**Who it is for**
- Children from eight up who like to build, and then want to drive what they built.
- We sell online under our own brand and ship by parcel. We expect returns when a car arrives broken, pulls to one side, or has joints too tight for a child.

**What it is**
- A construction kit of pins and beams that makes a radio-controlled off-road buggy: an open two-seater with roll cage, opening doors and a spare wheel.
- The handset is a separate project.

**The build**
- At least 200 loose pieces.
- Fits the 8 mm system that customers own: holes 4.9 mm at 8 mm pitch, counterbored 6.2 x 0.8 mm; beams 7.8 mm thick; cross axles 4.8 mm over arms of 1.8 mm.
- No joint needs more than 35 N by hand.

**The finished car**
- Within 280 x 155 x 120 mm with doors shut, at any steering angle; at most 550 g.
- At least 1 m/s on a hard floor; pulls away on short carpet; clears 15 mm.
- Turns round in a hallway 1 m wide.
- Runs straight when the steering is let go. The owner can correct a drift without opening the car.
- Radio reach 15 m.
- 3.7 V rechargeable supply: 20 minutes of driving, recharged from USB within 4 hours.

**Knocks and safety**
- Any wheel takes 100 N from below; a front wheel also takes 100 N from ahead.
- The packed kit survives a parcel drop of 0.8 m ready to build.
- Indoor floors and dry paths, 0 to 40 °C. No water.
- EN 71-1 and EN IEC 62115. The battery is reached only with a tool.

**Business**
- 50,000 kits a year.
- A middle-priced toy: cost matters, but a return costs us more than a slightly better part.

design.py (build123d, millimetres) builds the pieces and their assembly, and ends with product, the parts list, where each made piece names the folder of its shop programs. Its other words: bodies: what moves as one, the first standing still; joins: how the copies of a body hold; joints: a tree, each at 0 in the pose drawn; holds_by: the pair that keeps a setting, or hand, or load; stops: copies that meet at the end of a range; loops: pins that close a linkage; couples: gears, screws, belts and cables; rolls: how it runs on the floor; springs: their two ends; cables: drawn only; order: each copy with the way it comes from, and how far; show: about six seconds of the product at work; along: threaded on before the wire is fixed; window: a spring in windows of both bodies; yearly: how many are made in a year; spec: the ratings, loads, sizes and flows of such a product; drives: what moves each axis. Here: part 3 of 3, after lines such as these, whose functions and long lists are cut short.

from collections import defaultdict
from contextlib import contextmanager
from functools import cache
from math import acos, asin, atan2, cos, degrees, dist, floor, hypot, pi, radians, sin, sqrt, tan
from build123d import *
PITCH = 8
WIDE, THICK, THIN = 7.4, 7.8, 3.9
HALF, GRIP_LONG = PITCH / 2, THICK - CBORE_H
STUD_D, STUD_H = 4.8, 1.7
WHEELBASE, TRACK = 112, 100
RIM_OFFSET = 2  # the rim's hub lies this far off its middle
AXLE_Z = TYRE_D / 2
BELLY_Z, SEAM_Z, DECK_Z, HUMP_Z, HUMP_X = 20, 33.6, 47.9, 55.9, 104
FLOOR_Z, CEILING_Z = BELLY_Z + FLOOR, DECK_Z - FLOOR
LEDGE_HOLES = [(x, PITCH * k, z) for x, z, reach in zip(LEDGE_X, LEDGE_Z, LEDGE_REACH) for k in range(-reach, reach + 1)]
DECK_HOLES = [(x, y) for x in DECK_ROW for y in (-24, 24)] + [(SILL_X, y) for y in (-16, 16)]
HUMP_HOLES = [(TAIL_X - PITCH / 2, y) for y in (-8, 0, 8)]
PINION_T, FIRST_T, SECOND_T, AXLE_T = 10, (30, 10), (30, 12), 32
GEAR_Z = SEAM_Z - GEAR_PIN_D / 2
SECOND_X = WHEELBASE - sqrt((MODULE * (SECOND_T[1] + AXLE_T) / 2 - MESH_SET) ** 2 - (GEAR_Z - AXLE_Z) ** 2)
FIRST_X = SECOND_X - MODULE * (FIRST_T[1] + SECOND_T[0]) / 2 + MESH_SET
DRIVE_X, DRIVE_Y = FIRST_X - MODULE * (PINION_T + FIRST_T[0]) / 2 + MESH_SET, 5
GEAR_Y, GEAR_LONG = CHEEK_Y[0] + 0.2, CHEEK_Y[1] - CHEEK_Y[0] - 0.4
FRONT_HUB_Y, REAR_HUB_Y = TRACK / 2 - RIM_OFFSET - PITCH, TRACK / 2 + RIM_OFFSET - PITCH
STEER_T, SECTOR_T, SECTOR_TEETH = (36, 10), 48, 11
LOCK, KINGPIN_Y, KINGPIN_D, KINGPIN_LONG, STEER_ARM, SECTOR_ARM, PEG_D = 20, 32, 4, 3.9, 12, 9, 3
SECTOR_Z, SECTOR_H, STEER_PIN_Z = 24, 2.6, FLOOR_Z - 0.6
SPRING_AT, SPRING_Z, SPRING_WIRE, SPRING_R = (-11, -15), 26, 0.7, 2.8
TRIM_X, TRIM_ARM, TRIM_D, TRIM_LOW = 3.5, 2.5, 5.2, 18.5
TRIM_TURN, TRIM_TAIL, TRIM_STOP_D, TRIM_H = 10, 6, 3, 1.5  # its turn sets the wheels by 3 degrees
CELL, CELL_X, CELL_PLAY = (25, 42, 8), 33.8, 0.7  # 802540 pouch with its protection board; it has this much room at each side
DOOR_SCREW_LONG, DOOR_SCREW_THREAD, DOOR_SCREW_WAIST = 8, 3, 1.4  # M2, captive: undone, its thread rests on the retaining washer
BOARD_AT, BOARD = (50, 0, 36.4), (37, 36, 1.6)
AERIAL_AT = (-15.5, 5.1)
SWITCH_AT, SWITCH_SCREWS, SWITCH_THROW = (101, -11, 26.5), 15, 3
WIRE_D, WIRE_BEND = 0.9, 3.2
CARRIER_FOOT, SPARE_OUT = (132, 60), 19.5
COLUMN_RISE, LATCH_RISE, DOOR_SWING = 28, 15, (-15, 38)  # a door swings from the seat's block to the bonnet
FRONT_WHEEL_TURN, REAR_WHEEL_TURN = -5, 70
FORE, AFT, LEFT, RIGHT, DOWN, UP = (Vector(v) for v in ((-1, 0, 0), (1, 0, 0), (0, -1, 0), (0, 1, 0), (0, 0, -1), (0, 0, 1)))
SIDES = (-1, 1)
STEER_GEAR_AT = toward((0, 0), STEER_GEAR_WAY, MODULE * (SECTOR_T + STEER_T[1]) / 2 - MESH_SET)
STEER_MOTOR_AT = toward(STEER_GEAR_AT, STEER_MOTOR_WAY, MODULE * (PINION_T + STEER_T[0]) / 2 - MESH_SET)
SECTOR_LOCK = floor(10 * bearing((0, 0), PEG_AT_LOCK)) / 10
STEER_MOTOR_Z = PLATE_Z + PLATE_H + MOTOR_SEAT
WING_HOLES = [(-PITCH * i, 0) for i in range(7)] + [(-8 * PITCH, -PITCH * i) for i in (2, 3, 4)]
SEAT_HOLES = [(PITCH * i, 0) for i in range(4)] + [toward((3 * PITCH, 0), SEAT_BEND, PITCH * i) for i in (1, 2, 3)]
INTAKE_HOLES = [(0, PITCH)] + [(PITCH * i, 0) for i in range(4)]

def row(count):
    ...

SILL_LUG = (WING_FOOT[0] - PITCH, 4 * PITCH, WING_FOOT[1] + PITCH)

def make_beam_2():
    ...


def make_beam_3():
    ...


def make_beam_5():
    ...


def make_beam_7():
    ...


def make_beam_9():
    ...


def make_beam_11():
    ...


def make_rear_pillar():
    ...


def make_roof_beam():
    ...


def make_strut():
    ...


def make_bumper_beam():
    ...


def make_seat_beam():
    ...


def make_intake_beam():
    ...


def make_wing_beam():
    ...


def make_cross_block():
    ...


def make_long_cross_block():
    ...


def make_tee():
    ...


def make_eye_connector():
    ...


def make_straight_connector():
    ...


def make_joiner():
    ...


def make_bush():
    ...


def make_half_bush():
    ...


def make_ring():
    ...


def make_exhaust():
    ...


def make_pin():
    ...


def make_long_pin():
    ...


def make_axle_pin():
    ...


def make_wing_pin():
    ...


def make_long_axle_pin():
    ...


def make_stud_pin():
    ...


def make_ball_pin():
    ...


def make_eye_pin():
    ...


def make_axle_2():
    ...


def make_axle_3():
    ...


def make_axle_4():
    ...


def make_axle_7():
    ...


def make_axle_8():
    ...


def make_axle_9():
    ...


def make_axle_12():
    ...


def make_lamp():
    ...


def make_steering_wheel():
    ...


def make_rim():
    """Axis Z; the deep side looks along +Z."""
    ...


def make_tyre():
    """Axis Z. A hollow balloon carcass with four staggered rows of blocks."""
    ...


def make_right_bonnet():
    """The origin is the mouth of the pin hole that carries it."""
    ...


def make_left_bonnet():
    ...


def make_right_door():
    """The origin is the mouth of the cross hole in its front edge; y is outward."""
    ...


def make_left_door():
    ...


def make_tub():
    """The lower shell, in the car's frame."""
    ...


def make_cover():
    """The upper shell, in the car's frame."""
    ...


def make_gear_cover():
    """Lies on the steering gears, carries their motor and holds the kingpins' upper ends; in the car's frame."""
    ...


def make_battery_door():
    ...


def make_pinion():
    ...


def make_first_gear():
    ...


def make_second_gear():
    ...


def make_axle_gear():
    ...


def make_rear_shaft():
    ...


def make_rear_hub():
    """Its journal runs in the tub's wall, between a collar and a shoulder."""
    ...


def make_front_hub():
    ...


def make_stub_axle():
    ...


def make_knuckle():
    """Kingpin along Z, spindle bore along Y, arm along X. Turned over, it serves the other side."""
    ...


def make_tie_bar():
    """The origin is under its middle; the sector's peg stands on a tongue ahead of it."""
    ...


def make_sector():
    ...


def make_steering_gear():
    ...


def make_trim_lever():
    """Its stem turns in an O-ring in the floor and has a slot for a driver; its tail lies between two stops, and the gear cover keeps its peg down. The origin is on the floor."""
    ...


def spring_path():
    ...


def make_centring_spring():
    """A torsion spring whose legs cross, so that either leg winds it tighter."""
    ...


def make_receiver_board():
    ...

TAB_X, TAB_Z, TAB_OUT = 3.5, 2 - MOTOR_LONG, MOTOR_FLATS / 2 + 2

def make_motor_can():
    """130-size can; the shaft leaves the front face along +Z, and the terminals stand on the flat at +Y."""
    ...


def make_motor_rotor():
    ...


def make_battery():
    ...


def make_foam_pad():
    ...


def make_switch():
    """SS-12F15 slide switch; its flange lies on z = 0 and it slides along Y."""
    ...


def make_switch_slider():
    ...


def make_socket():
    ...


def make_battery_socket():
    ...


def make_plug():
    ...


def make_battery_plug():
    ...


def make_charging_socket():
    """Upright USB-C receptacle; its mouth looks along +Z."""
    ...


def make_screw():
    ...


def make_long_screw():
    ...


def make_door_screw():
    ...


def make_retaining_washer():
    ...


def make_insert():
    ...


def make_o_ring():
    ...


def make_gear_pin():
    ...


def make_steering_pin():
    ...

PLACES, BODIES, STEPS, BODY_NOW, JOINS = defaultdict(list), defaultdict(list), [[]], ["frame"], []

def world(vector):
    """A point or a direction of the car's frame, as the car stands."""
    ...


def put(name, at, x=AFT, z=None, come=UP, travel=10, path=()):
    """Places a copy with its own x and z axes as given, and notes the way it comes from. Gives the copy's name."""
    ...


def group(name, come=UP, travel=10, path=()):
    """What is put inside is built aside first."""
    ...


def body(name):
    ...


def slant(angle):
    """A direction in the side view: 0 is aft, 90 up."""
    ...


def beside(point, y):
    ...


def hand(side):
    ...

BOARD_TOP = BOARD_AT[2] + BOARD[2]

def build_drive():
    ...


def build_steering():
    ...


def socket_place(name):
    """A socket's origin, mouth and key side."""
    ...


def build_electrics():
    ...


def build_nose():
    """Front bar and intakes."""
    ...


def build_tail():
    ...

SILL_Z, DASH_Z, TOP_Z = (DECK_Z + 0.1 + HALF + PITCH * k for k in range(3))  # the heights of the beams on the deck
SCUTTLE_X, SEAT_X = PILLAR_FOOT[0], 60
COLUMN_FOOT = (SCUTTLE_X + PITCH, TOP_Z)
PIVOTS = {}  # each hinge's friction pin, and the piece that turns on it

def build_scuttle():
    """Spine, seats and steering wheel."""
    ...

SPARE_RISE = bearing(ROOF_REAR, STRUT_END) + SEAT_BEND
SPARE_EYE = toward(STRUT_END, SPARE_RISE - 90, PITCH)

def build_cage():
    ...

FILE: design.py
def build_panels():
    for side in SIDES:
        name, out, mouth = hand(side).capitalize(), RIGHT * side, (SCUTTLE_X - HALF, side * 16, TOP_Z)
        put("Pin", mouth, come=FORE)
        put(f"{name} bonnet", mouth, path=[FORE * 9, UP * 25])
        pin = put("Pin", (SCUTTLE_X, side * 40, SILL_Z + HALF), UP, come=DOWN)
        with group(f"{hand(side)} door", path=[DOWN * 8.2, out * 20]), body(f"{hand(side)} door"):
            PIVOTS[f"{hand(side)} door"] = [pin, put("Cross block", (SCUTTLE_X, side * 40, SILL_Z), out)]
            put("Door axle", (SCUTTLE_X + HALF, side * 48, SILL_Z), come=AFT)  # it ends flush in its block, clear of the steered tyre
            put(f"{name} door", (SCUTTLE_X + HALF + 0.1, side * 48, SILL_Z), come=AFT, travel=12)
        STEPS[-1][-1]["turn"] = {"at": world((SCUTTLE_X, side * 40, SILL_Z)), "axis": world(UP * side), "angle": 30}  # it is hung while open


def road_wheel(name, middle, turn, deep_side, come):
    """The tyre's gate mark is turned toward the car."""
    with group(name, come, 30):
        rim = put("Rim", middle, turn, deep_side)
        JOINS.append([put("Tyre", middle, turn, -come, deep_side, 30), rim, "press"])  # it is stretched over the rim's band


def build_wheels():
    for side in SIDES:
        out = RIGHT * side
        for name, x, hub_y, turn, deep_side in ((f"{hand(side)} wheel", 0, FRONT_HUB_Y, FRONT_WHEEL_TURN, out), ("rear axle", WHEELBASE, REAR_HUB_Y, REAR_WHEEL_TURN, -out)):
            with body(name):
                for shift in SIDES:
                    put("Dark axle pin", Vector(x, side * (hub_y + HALF), AXLE_Z) + slant(turn) * shift * PITCH, -out, come=out)  # its cross end slides in the rim's round hole, so that only the hub's stub grips
                road_wheel(f"{hand(side)} {'rear' if x else 'front'} wheel", (x, side * TRACK / 2, AXLE_Z), slant(turn), deep_side, out)
        with body("rear axle"):
            put("Half bush", (WHEELBASE, side * (REAR_HUB_Y + 14), AXLE_Z), out, slant(REAR_WHEEL_TURN), out)
    aft, eye_at = slant(SPARE_RISE), Vector(beside(SPARE_EYE, 0))
    put("Dark axle pin", eye_at + aft * 3 * HALF, -aft, RIGHT, aft)
    road_wheel("spare wheel", eye_at + aft * SPARE_OUT, slant(SPARE_RISE + 90), aft, aft)


for stage in (build_drive, build_steering, build_electrics, build_nose, build_tail, build_scuttle, build_cage, build_panels, build_wheels):
    stage()

# ================================================================ The list of pieces

BLACK, GREY, DARK, LIME, YELLOW, ORANGE, WHITE = (f"{c} plastic" for c in ("#161618", "#c4c6ce", "#6a6c70", "#b2dc14", "#ffd500", "#f7a400", "#ece8dc"))
ABS, POM = "ABS", "acetal (POM)"
MADE = {  # name: folder, material, finish
    "Black beam 2": ("beam_2", ABS, BLACK),
    "Black beam 3": ("beam_3", ABS, BLACK),
    "Black beam 5": ("beam_5", ABS, BLACK),
    "Black beam 7": ("beam_7", ABS, BLACK),
    "Grey beam 7": ("beam_7", ABS, GREY),
    "Black beam 9": ("beam_9", ABS, BLACK),
    "Dark beam 9": ("beam_9", ABS, DARK),
    "Black beam 11": ("beam_11", ABS, BLACK),
    "Grey beam 11": ("beam_11", ABS, GREY),
    "Lime beam 11": ("beam_11", ABS, LIME),
    "Roof beam": ("roof_beam", ABS, BLACK),
    "Rear pillar": ("rear_pillar", ABS, BLACK),
    "Strut": ("strut", ABS, BLACK),
    "Bumper beam": ("bumper_beam", ABS, GREY),
    "Tail beam": ("bumper_beam", ABS, BLACK),
    "Yellow seat beam": ("seat_beam", ABS, YELLOW),
    "Orange seat beam": ("seat_beam", ABS, ORANGE),
    "Lime seat beam": ("seat_beam", ABS, LIME),
    "Intake beam": ("intake_beam", ABS, LIME),
    "Wing beam": ("wing_beam", ABS, GREY),
    "Cross block": ("cross_block", ABS, GREY),
    "Long cross block": ("long_cross_block", ABS, GREY),
    "Tee": ("tee", ABS, GREY),
    "Black tee": ("tee", ABS, BLACK),
    "Eye connector": ("eye_connector", ABS, GREY),
    "Straight connector": ("straight_connector", ABS, BLACK),
    "Joiner": ("joiner", ABS, GREY),
    "Bush": ("bush", ABS, GREY),
    "Half bush": ("half_bush", ABS, GREY),
    "Dark half bush": ("half_bush", ABS, DARK),
    "Ring": ("ring", ABS, GREY),
    "Exhaust": ("exhaust", ABS, GREY),
    "Pin": ("pin", POM, BLACK),
    "Long pin": ("long_pin", POM, BLACK),
    "Axle pin": ("axle_pin", POM, GREY),
    "Dark axle pin": ("axle_pin", POM, BLACK),
    "Wing pin": ("wing_pin", POM, GREY),
    "Black long axle pin": ("long_axle_pin", POM, BLACK),
    "Stud pin": ("stud_pin", POM, DARK),
    "Lamp pin": ("stud_pin", POM, GREY),
    "Ball pin": ("ball_pin", POM, LIME),
    "Eye pin": ("eye_pin", POM, BLACK),
    "Grey eye pin": ("eye_pin", POM, GREY),
    "Lime eye pin": ("eye_pin", POM, LIME),
    **{f"Axle {n}": (f"axle_{n}", POM, GREY) for n in (2, 3, 4, 7, 8, 9, 12)},
    "Door axle": ("axle_2", POM, BLACK),
    "Yellow lamp": ("lamp", "PC", "#f0dc28 clear"),
    "Red lamp": ("lamp", "PC", "#b8141e clear"),
    "Steering wheel": ("steering_wheel", ABS, GREY),
    "Left bonnet": ("left_bonnet", ABS, GREY),
    "Right bonnet": ("right_bonnet", ABS, GREY),
    "Left door": ("left_door", ABS, GREY),
    "Right door": ("right_door", ABS, GREY),
    "Rim": ("rim", ABS, "#d2d6e0 plastic"),
    "Tyre": ("tyre", "TPE", "black rubber"),
    "Tub": ("tub", ABS, BLACK),
    "Cover": ("cover", ABS, BLACK),
    "Gear cover": ("gear_cover", ABS, BLACK),
    "Battery door": ("battery_door", ABS, BLACK),
    "Pinion": ("pinion", POM, WHITE),
    "First gear": ("first_gear", "PA6", WHITE),
    "Second gear": ("second_gear", POM, WHITE),
    "Axle gear": ("axle_gear", "PA6", WHITE),
    "Steering gear": ("steering_gear", "PA6", WHITE),
    "Sector": ("sector", POM, WHITE),
    "Rear hub": ("rear_hub", POM, GREY),
    "Front hub": ("front_hub", POM, GREY),
    "Knuckle": ("knuckle", POM, BLACK),
    "Tie bar": ("tie_bar", POM, BLACK),
    "Trim lever": ("trim_lever", POM, WHITE),
    "Rear shaft": ("rear_shaft", "steel C45", "zinc steel"),
    "Stub axle": ("stub_axle", "cold-heading steel C10C", "zinc steel"),
    "Centring spring": ("centring_spring", "stainless spring steel 301", "stainless steel"),
    "Receiver board": ("receiver_board", "FR4", "green plastic"),
}
DRIVE_MOTOR = "130 brushed DC drive motor 3.7 V 1.8 A stall, 12000 rpm, with knurled shaft, PTC fuse and 100 nF capacitor"
STEERING_MOTOR = "130 brushed DC steering motor 3.7 V 0.5 A stall, 6000 rpm, with knurled shaft, PTC fuse and 100 nF capacitor"
SWITCH = "slide switch SS-12F15, 50 V 0.5 A, with 7 mm knob"
BOUGHT = {
    "Drive motor can": {"bought": DRIVE_MOTOR, "finish": "zinc steel", "material": "steel", "grams": 12},
    "Drive motor rotor": {"bought": DRIVE_MOTOR, "finish": "copper", "material": "steel", "grams": 5},
    "Steering motor can": {"bought": STEERING_MOTOR, "finish": "zinc steel", "material": "steel", "grams": 12},
    "Steering motor rotor": {"bought": STEERING_MOTOR, "finish": "copper", "material": "steel", "grams": 5},
    "Battery": {"bought": "lithium polymer battery 802540, 3.7 V 700 mAh 10C, with protection board and thermistor", "finish": "#2f62b8 plastic", "grams": 15},
    "Foam pad": {"bought": "self-adhesive foam pad 15 x 30 x 3", "finish": "black rubber", "material": "foam", "grams": 0.1},
    "Switch": {"bought": SWITCH, "finish": "zinc steel", "material": "steel", "grams": 0.8},
    "Switch slider": {"bought": SWITCH, "finish": BLACK, "material": "PA6", "grams": 0.2},
    "Battery socket": {"bought": "JST B3B-PH-K socket, 2 A", "finish": WHITE, "material": "PA6", "grams": 0.25},
    "Battery plug": {"bought": "JST PHR-3 keyed plug, 2 A", "finish": WHITE, "material": "PA6", "grams": 0.2},
    "Charging socket": {"bought": "USB-C receptacle GT-USB-7051A, upright, 5 V 3 A", "finish": "stainless steel", "material": "steel", "grams": 0.7},
    **{f"{name} socket": {"bought": "JST S2B-PH-K socket, 2 A", "finish": WHITE, "material": "PA6", "grams": 0.2} for name in ("Steering", "Drive", "Switch")},
    "Plug": {"bought": "JST PHR-2 keyed plug, 2 A", "finish": WHITE, "material": "PA6", "grams": 0.15},
    "Door screw": {
        "bought": "captive pan head screw M2x8, cross recess, waisted to 1.4", "finish": "zinc steel", "material": "steel",
        "threads": [{"male": True, "d": 2, "pitch": 0.4, "from": [0, 0, DOOR_SCREW_THREAD - DOOR_SCREW_LONG], "to": [0, 0, -DOOR_SCREW_LONG]}],
    },
    "Retaining washer": {"bought": "nylon retaining washer for M2 captive screws, 1.5 x 4.5 x 0.5", "finish": WHITE, "material": "PA6", "flexible": True},
    "Insert": {"bought": "INSERT M2x4"},
    "Screw": {"bought": "TAPPING 2.2x6.5"},
    "Long screw": {"bought": "TAPPING 2.2x9.5"},
    "O ring": {"bought": "ORING 5x1", "material": "rubber NBR"},
    "Gear pin": {"bought": "ISO2338 2x16"},
    "Steering pin": {"bought": "ISO2338 2x12"},
}

# ================================================================ The kit's joins: a pin's end snaps in its hole; an axle, a stud or a long pin's ribbed middle grips in it

PIN_HOLES = {
    **{f"beam_{n}": row(n) for n in (2, 3, 5, 7, 9, 11)},
    **dict.fromkeys(("cross_block", "eye_connector", "straight_connector", "eye_pin", "steering_wheel"), [(0, 0)]),
    **dict.fromkeys(("front_hub", "rear_hub"), [(-PITCH, 0), (PITCH, 0)]),
    **dict.fromkeys(("left_bonnet", "right_bonnet"), [(-HALF, 0)]),
    **dict.fromkeys(("strut", "rear_pillar"), row(4)),
    "roof_beam": row(10),
    "intake_beam": INTAKE_HOLES[:4],
    "wing_beam": WING_HOLES[1:9],
    "long_cross_block": [(0, 0), (-PITCH, 0)],
    "joiner": [(-HALF, 0), (HALF, 0)],
    "rim": [(side * PITCH, 0, -RIM_OFFSET) for side in SIDES],
    "tub": LEDGE_HOLES,
    "cover": [(*at, DECK_Z - THICK / 2) for at in DECK_HOLES] + [(*at, HUMP_Z - THICK / 2) for at in HUMP_HOLES] + [(SILL_LUG[0], side * SILL_LUG[1], SILL_LUG[2]) for side in SIDES],
}
GRIPS = {
    **dict.fromkeys(("bush", "half_bush", "ring", "exhaust"), [(0, 0)]),
    **dict.fromkeys(("cross_block", "long_cross_block", "eye_connector"), [(PITCH, 0)]),
    **dict.fromkeys(("left_door", "right_door"), [(HALF, 0)]),
    **dict.fromkeys(("strut", "rear_pillar"), [(4 * PITCH, 0)]),
    "roof_beam": [(10 * PITCH, 0)],
    "bumper_beam": [(0, 0), (4 * PITCH, 0)],
    "seat_beam": [SEAT_HOLES[0], SEAT_HOLES[-1]],
    "wing_beam": [WING_HOLES[0], WING_HOLES[-1]],
    "tee": [(0, 0), (PITCH, 0)],
    "straight_connector": [(-PITCH, 0), (PITCH, 0)],
    "rim": [(0, 0, -RIM_OFFSET)],
    "lamp": [(-HALF, 0, 1), (HALF, 0, 1)],
}
PIN_ENDS = {"pin": (-HALF, HALF), "long_pin": (-HALF, 3 * HALF), "eye_pin": (PITCH,), **dict.fromkeys(("axle_pin", "wing_pin", "long_axle_pin", "stud_pin", "ball_pin"), (HALF,))}
SHANKS = {
    **{f"axle_{n}": ((-n * HALF, 0), (n * HALF, 0)) for n in (2, 3, 4, 7, 8, 9, 12)},
    **dict.fromkeys(("front_hub", "rear_hub"), ((0, 0, HALF), (0, 0, 4 * HALF))),
    "axle_pin": ((-PITCH, 0), (0, 0)),
    "wing_pin": ((-1.5 * PITCH, 0), (0, 0)),
    "long_axle_pin": ((-2 * PITCH, 0), (0, 0)),
    "stud_pin": ((-STUD_H, 0), (0, 0)),
}


def found(table):
    """Each copy of the pieces in a table, with the table's points in the car's frame."""
    return [(f"{name}-{k}", [tuple((place * Pos(*p)).position) for p in table[folder]]) for name, (folder, *_) in MADE.items() if folder in table for k, place in enumerate(PLACES[name], 1)]


def kit_joins():
    body_of = {copy: name for name, copies in BODIES.items() for copy in copies}
    ends = found({folder: [(x, 0) for x in xs] for folder, xs in PIN_ENDS.items()})
    holes, grips = found(PIN_HOLES), found(GRIPS)
    snaps = [[pin, piece, "snap"] for pin, points in ends for piece, centres in holes if any(dist(p, c) < 0.3 for p in points for c in centres)]
    presses = [[shank, piece, "press"] for shank, (a, b) in found(SHANKS) for piece, centres in grips if any(dist(a, c) + dist(c, b) < dist(a, b) + 0.005 for c in centres)]
    ribs = [[pin, piece, "press"] for pin, (middle,) in found({"long_pin": [(HALF, 0)]}) for piece, centres in holes if any(dist(middle, c) < 0.3 for c in centres)]
    return [join for join in snaps + presses + ribs if body_of[join[0]] == body_of[join[1]]]


# ================================================================ Electrics
# Rail VBAT, 3.7 V, 2 A at most: battery -> three-pole plug (plus, minus, thermistor) -> the board's 4 A main MOSFET, which cuts both drives and the logic.
# The slide switch, by the switch lead, pulls that MOSFET's gate down and carries 0.04 mA.
# Rail VBUS, 5 V, 0.3 A: USB-C port in the belly -> BQ21040 charger -> battery. It stops outside 0 to 45 C by the cell's thermistor; while it is fed, the controller keeps the motors off.
# Rail +3V0, 3.0 V, 30 mA: the board's regulator, for controller and radio. The aerial is a 31 mm wire.
# Each motor has a bridge of 4 A MOSFETs, with an input for each direction; with both low it coasts, and there is 1 ms of that at each reversal.
# Drive motor, by the drive lead: stalled, it draws 1.4 A through cell and bridge. Steering motor, by the steering lead: a shunt and the controller's comparator limit it to 0.36 A, 0.9 W, so it stays under 65 C at lock.
# There are no brakes, encoders or other sensors; all leads are 26 AWG.


def wire(colour, *points):
    """A wire through (point, direction) pairs."""
    return {"d": WIRE_D, "finish": f"{colour} plastic", "through": [["frame", world(at), world(way)] for at, way in points]}


def from_plug(name, shift):
    at, mouth, _ = socket_place(name)
    return at + mouth * 8 + RIGHT * shift, mouth


def lead(name, *points):
    """A red and a black wire from a plug, along (x, y, z, the pair's spread, direction) points."""
    return [wire(colour, from_plug(name, side), *[((x, y + side * spread, z), way) for x, y, z, spread, way in points]) for side, colour in zip(SIDES, ("red", "black"))]


STEER_TAB = (STEER_MOTOR_AT[0] + TAB_OUT - 0.5, STEER_MOTOR_AT[1], STEER_MOTOR_Z - TAB_Z - 0.2)
DRIVE_TABS = [(DRIVE_X + side * TAB_X, DRIVE_Y + TAB_Z + 0.2, GEAR_Z + TAB_OUT - 0.5) for side in SIDES]


def battery_lead(pole, colour):
    """From the plug down, along the pocket, and round the partition to the cell's corner."""
    start = from_plug("battery", 2 * pole)
    (x, y, z), side_x, corner_y = start[0], CELL_X + CELL[0], -18.5
    low = z - WIRE_BEND - 1.1 * (pole + 1)
    return wire(colour, start, ((x, y + low - z, low), LEFT), ((x, corner_y + WIRE_BEND, low), LEFT), ((x - WIRE_BEND, corner_y, low), FORE), ((side_x, corner_y, low), FORE))


CABLES = [
    *[battery_lead(pole, colour) for pole, colour in ((-1, "yellow"), (0, "black"), (1, "red"))],
    *lead("steering", (12, -1, 41, 2, FORE), (1.5, STEER_TAB[1], 49, TAB_X, UP), (*STEER_TAB, TAB_X, UP)),
    wire("red", from_plug("drive", -1), ((75.2, -13.4, 41.4), (0.6, -1, 0.1)), (DRIVE_TABS[0], (0.7, -1, 0))),
    wire("black", from_plug("drive", 1), ((75, -8.4, 41.9), (1, 0, 0.15)), ((83.2, -8.4, 42.2), AFT), ((88.7, -13.2, 42.2), LEFT), (DRIVE_TABS[1], (-0.5, -1, 0))),
    *lead("switch", (77, 0.4, 43.5, 0.6, (1, -0.4, 0.2)), (92, -3, 43.5, 0.6, (1, -0.3, 0)), (SWITCH_AT[0], SWITCH_AT[1] + 1.5, SWITCH_AT[2] + 8, 1.5, DOWN)),
    wire("white", ((BOARD_AT[0] + AERIAL_AT[0], AERIAL_AT[1], BOARD_TOP), UP), ((40, AERIAL_AT[1] + 3, 44), (1, 0.4, 0)), ((61.5, 16, 44), (1, 0.4, 0))),
]


def hinge(name, on, at, axis, **more):
    return {"name": name, "type": "hinge", "on": on, "moves": name, "at": world(at), "axis": world(axis), **more}


def gears(follows, drive, ratio, *between):
    return {"follows": follows, "drive": drive, "ratio": ratio, "between": list(between)}


SPRING_TIPS = [world(Vector(*SPRING_AT, SPRING_Z) + spring_path() @ end) for end in (0, 1)]

product = {
    "name": "Radio-controlled pin-and-beam buggy",
    "yearly": 50000,
    "pieces": {**{name: dict(zip(("folder", "material", "finish"), facts)) for name, facts in MADE.items()}, **BOUGHT},
    "bodies": dict(BODIES),
    "joins": JOINS + kit_joins() + [[*pair, "snap"] for pair in PIVOTS.values()],
    "joints": [
        hinge("rear axle", "frame", (WHEELBASE, 0, AXLE_Z), LEFT),
        hinge("second gear", "frame", (SECOND_X, GEAR_Y, GEAR_Z), LEFT),
        hinge("first gear", "frame", (FIRST_X, GEAR_Y, GEAR_Z), LEFT),
        hinge("drive rotor", "frame", (DRIVE_X, DRIVE_Y, GEAR_Z), LEFT),
        {**hinge("sector", "frame", (0, 0, SECTOR_Z), UP, range=[-SECTOR_LOCK, SECTOR_LOCK]), "name": "steering"},
        hinge("steering gear", "frame", (*STEER_GEAR_AT, SECTOR_Z), UP),
        hinge("steering rotor", "frame", (*STEER_MOTOR_AT, STEER_MOTOR_Z), UP),
        *[hinge(f"{hand(side)} knuckle", "frame", (0, side * KINGPIN_Y, AXLE_Z), UP, range=[-LOCK, LOCK]) for side in SIDES],
        hinge("tie bar", "left knuckle", (STEER_ARM, -KINGPIN_Y, AXLE_Z), UP, range=[-LOCK, LOCK]),
        *[hinge(f"{hand(side)} wheel", f"{hand(side)} knuckle", (0, side * KINGPIN_Y, AXLE_Z), LEFT) for side in SIDES],
        hinge("trim", "frame", (TRIM_X, SPRING_AT[1], FLOOR_Z), UP, range=[-TRIM_TURN, TRIM_TURN], holds_by=["O ring-1", "Trim lever-1"]),
        *[hinge(f"{hand(side)} door", "frame", (SCUTTLE_X, side * 40, SILL_Z), UP * side, range=list(DOOR_SWING), holds_by=PIVOTS[f"{hand(side)} door"]) for side in SIDES],
        hinge("steering wheel", "frame", beside(COLUMN_FOOT, -16), slant(COLUMN_RISE), holds_by=PIVOTS["steering wheel"]),
        {"name": "switch", "type": "slide", "on": "frame", "moves": "switch", "at": world(SWITCH_AT), "axis": world(RIGHT), "range": [0, SWITCH_THROW], "holds_by": ["Switch slider-1", "Switch-1"]},
    ],
    "loops": [
        {"between": ["tie bar", "right knuckle"], "at": world((STEER_ARM, KINGPIN_Y, AXLE_Z)), "axis": world(UP)},
        {"between": ["sector", "tie bar"], "type": "slot", "at": world((SECTOR_ARM, 0, SECTOR_Z + 1)), "axis": world(UP), "along": world(AFT)},
    ],
    "stops": [
        *[{"joint": "steering", "at": -side * SECTOR_LOCK, "between": [knuckle, "Tub-1"]} for side, knuckle in zip(SIDES, ("Knuckle-1", "Knuckle-2"))],
        *[{"joint": "trim", "at": side * TRIM_TURN, "between": ["Trim lever-1", "Tub-1"]} for side in SIDES],
    ],
    "couples": [
        gears("second gear", "rear axle", -AXLE_T / SECOND_T[1], "Second gear-1", "Axle gear-1"),
        gears("first gear", "second gear", -SECOND_T[0] / FIRST_T[1], "First gear-1", "Second gear-1"),
        gears("drive rotor", "first gear", -FIRST_T[0] / PINION_T, "Pinion-1", "First gear-1"),
        gears("steering gear", "steering", -SECTOR_T / STEER_T[1], "Steering gear-1", "Sector-1"),
        gears("steering rotor", "steering gear", -STEER_T[0] / PINION_T, "Pinion-2", "Steering gear-1"),
    ],
    # Both legs bear on the trim's peg and on the tie bar's blade, and the blade lifts one or the other
    "springs": [{"copy": "Centring spring-1", "from": ["trim", SPRING_TIPS[0]], "to": ["tie bar", SPRING_TIPS[1]], "window": True}],
    "drives": [
        {"joint": "rear axle", "by": ["Drive motor can-1", "Drive motor rotor-1"], "rated": 0.02, "peak": 0.055, "speed": 2550},
        {"joint": "steering", "by": ["Steering motor can-1", "Steering motor rotor-1"], "rated": 0.02, "peak": 0.023, "speed": 300},
    ],
    "rolls": {"along": world(FORE), "wheels": [["left wheel", "Tyre-1"], ["rear axle", "Tyre-2"], ["right wheel", "Tyre-3"], ["rear axle", "Tyre-4"]], "driven_by": "rear axle"},
    "cables": CABLES,
    "order": STEPS[0],  # the leads are soldered to motors, switch and board before these go in
    "show": [
        {"move": {"left door": 30, "right door": 30}, "seconds": 0.6},
        {"move": {"left door": 0, "right door": 0}, "seconds": 0.5},
        {"move": {"rear axle": 360}, "seconds": 1.4},
        {"move": {"steering": SECTOR_LOCK, "rear axle": 450}, "seconds": 0.8},
        {"move": {"steering": -SECTOR_LOCK, "rear axle": 540}, "seconds": 1},
        {"move": {"steering": 0, "rear axle": 0}, "seconds": 1.8},
    ],
    "spec": {"size": [130, 240, None], "grams": 420, "volts": 3.7},
}

if __name__ == "__main__":
    shape = cache(lambda make: make())

    def copies(name, make):
        return [place * shape(make) for place in PLACES[name]]

    assembly = Compound(children=[
        *copies("Black beam 2", make_beam_2),  # Black beam 2
        *copies("Black beam 3", make_beam_3),  # Black beam 3
        *copies("Black beam 5", make_beam_5),  # Black beam 5
        *copies("Black beam 7", make_beam_7),  # Black beam 7
        *copies("Grey beam 7", make_beam_7),  # Grey beam 7
        *copies("Black beam 9", make_beam_9),  # Black beam 9
        *copies("Dark beam 9", make_beam_9),  # Dark beam 9
        *copies("Black beam 11", make_beam_11),  # Black beam 11
        *copies("Grey beam 11", make_beam_11),  # Grey beam 11
        *copies("Lime beam 11", make_beam_11),  # Lime beam 11
        *copies("Roof beam", make_roof_beam),  # Roof beam
        *copies("Rear pillar", make_rear_pillar),  # Rear pillar
        *copies("Strut", make_strut),  # Strut
        *copies("Bumper beam", make_bumper_beam),  # Bumper beam
        *copies("Tail beam", make_bumper_beam),  # Tail beam
        *copies("Yellow seat beam", make_seat_beam),  # Yellow seat beam
        *copies("Orange seat beam", make_seat_beam),  # Orange seat beam
        *copies("Lime seat beam", make_seat_beam),  # Lime seat beam
        *copies("Intake beam", make_intake_beam),  # Intake beam
        *copies("Wing beam", make_wing_beam),  # Wing beam
        *copies("Cross block", make_cross_block),  # Cross block
        *copies("Long cross block", make_long_cross_block),  # Long cross block
        *copies("Tee", make_tee),  # Tee
        *copies("Black tee", make_tee),  # Black tee
        *copies("Eye connector", make_eye_connector),  # Eye connector
        *copies("Straight connector", make_straight_connector),  # Straight connector
        *copies("Joiner", make_joiner),  # Joiner
        *copies("Bush", make_bush),  # Bush
        *copies("Half bush", make_half_bush),  # Half bush
        *copies("Dark half bush", make_half_bush),  # Dark half bush
        *copies("Ring", make_ring),  # Ring
        *copies("Exhaust", make_exhaust),  # Exhaust
        *copies("Pin", make_pin),  # Pin
        *copies("Long pin", make_long_pin),  # Long pin
        *copies("Axle pin", make_axle_pin),  # Axle pin
        *copies("Dark axle pin", make_axle_pin),  # Dark axle pin
        *copies("Wing pin", make_wing_pin),  # Wing pin
        *copies("Black long axle pin", make_long_axle_pin),  # Black long axle pin
        *copies("Stud pin", make_stud_pin),  # Stud pin
        *copies("Lamp pin", make_stud_pin),  # Lamp pin
        *copies("Ball pin", make_ball_pin),  # Ball pin
        *copies("Eye pin", make_eye_pin),  # Eye pin
        *copies("Grey eye pin", make_eye_pin),  # Grey eye pin
        *copies("Lime eye pin", make_eye_pin),  # Lime eye pin
        *copies("Axle 2", make_axle_2),  # Axle 2
        *copies("Axle 3", make_axle_3),  # Axle 3
        *copies("Axle 4", make_axle_4),  # Axle 4
        *copies("Axle 7", make_axle_7),  # Axle 7
        *copies("Axle 8", make_axle_8),  # Axle 8
        *copies("Axle 9", make_axle_9),  # Axle 9
        *copies("Axle 12", make_axle_12),  # Axle 12
        *copies("Door axle", make_axle_2),  # Door axle
        *copies("Yellow lamp", make_lamp),  # Yellow lamp
        *copies("Red lamp", make_lamp),  # Red lamp
        *copies("Steering wheel", make_steering_wheel),  # Steering wheel
        *copies("Left bonnet", make_left_bonnet),  # Left bonnet
        *copies("Right bonnet", make_right_bonnet),  # Right bonnet
        *copies("Left door", make_left_door),  # Left door
        *copies("Right door", make_right_door),  # Right door
        *copies("Rim", make_rim),  # Rim
        *copies("Tyre", make_tyre),  # Tyre
        *copies("Tub", make_tub),  # Tub
        *copies("Cover", make_cover),  # Cover
        *copies("Gear cover", make_gear_cover),  # Gear cover
        *copies("Battery door", make_battery_door),  # Battery door
        *copies("Pinion", make_pinion),  # Pinion
        *copies("First gear", make_first_gear),  # First gear
        *copies("Second gear", make_second_gear),  # Second gear
        *copies("Axle gear", make_axle_gear),  # Axle gear
        *copies("Steering gear", make_steering_gear),  # Steering gear
        *copies("Sector", make_sector),  # Sector
        *copies("Rear hub", make_rear_hub),  # Rear hub
        *copies("Front hub", make_front_hub),  # Front hub
        *copies("Knuckle", make_knuckle),  # Knuckle
        *copies("Tie bar", make_tie_bar),  # Tie bar
        *copies("Trim lever", make_trim_lever),  # Trim lever
        *copies("Rear shaft", make_rear_shaft),  # Rear shaft
        *copies("Stub axle", make_stub_axle),  # Stub axle
        *copies("Centring spring", make_centring_spring),  # Centring spring
        *copies("Receiver board", make_receiver_board),  # Receiver board
        *copies("Drive motor can", make_motor_can),  # Drive motor can
        *copies("Drive motor rotor", make_motor_rotor),  # Drive motor rotor
        *copies("Steering motor can", make_motor_can),  # Steering motor can
        *copies("Steering motor rotor", make_motor_rotor),  # Steering motor rotor
        *copies("Battery", make_battery),  # Battery
        *copies("Foam pad", make_foam_pad),  # Foam pad
        *copies("Switch", make_switch),  # Switch
        *copies("Switch slider", make_switch_slider),  # Switch slider
        *copies("Battery socket", make_battery_socket),  # Battery socket
        *copies("Battery plug", make_battery_plug),  # Battery plug
        *copies("Charging socket", make_charging_socket),  # Charging socket
        *copies("Steering socket", make_socket),  # Steering socket
        *copies("Drive socket", make_socket),  # Drive socket
        *copies("Switch socket", make_socket),  # Switch socket
        *copies("Plug", make_plug),  # Plug
        *copies("Door screw", make_door_screw),  # Door screw
        *copies("Retaining washer", make_retaining_washer),  # Retaining washer
        *copies("Insert", make_insert),  # Insert
        *copies("Screw", make_screw),  # Screw
        *copies("Long screw", make_long_screw),  # Long screw
        *copies("O ring", make_o_ring),  # O ring
        *copies("Gear pin", make_gear_pin),  # Gear pin
        *copies("Steering pin", make_steering_pin),  # Steering pin
    ])
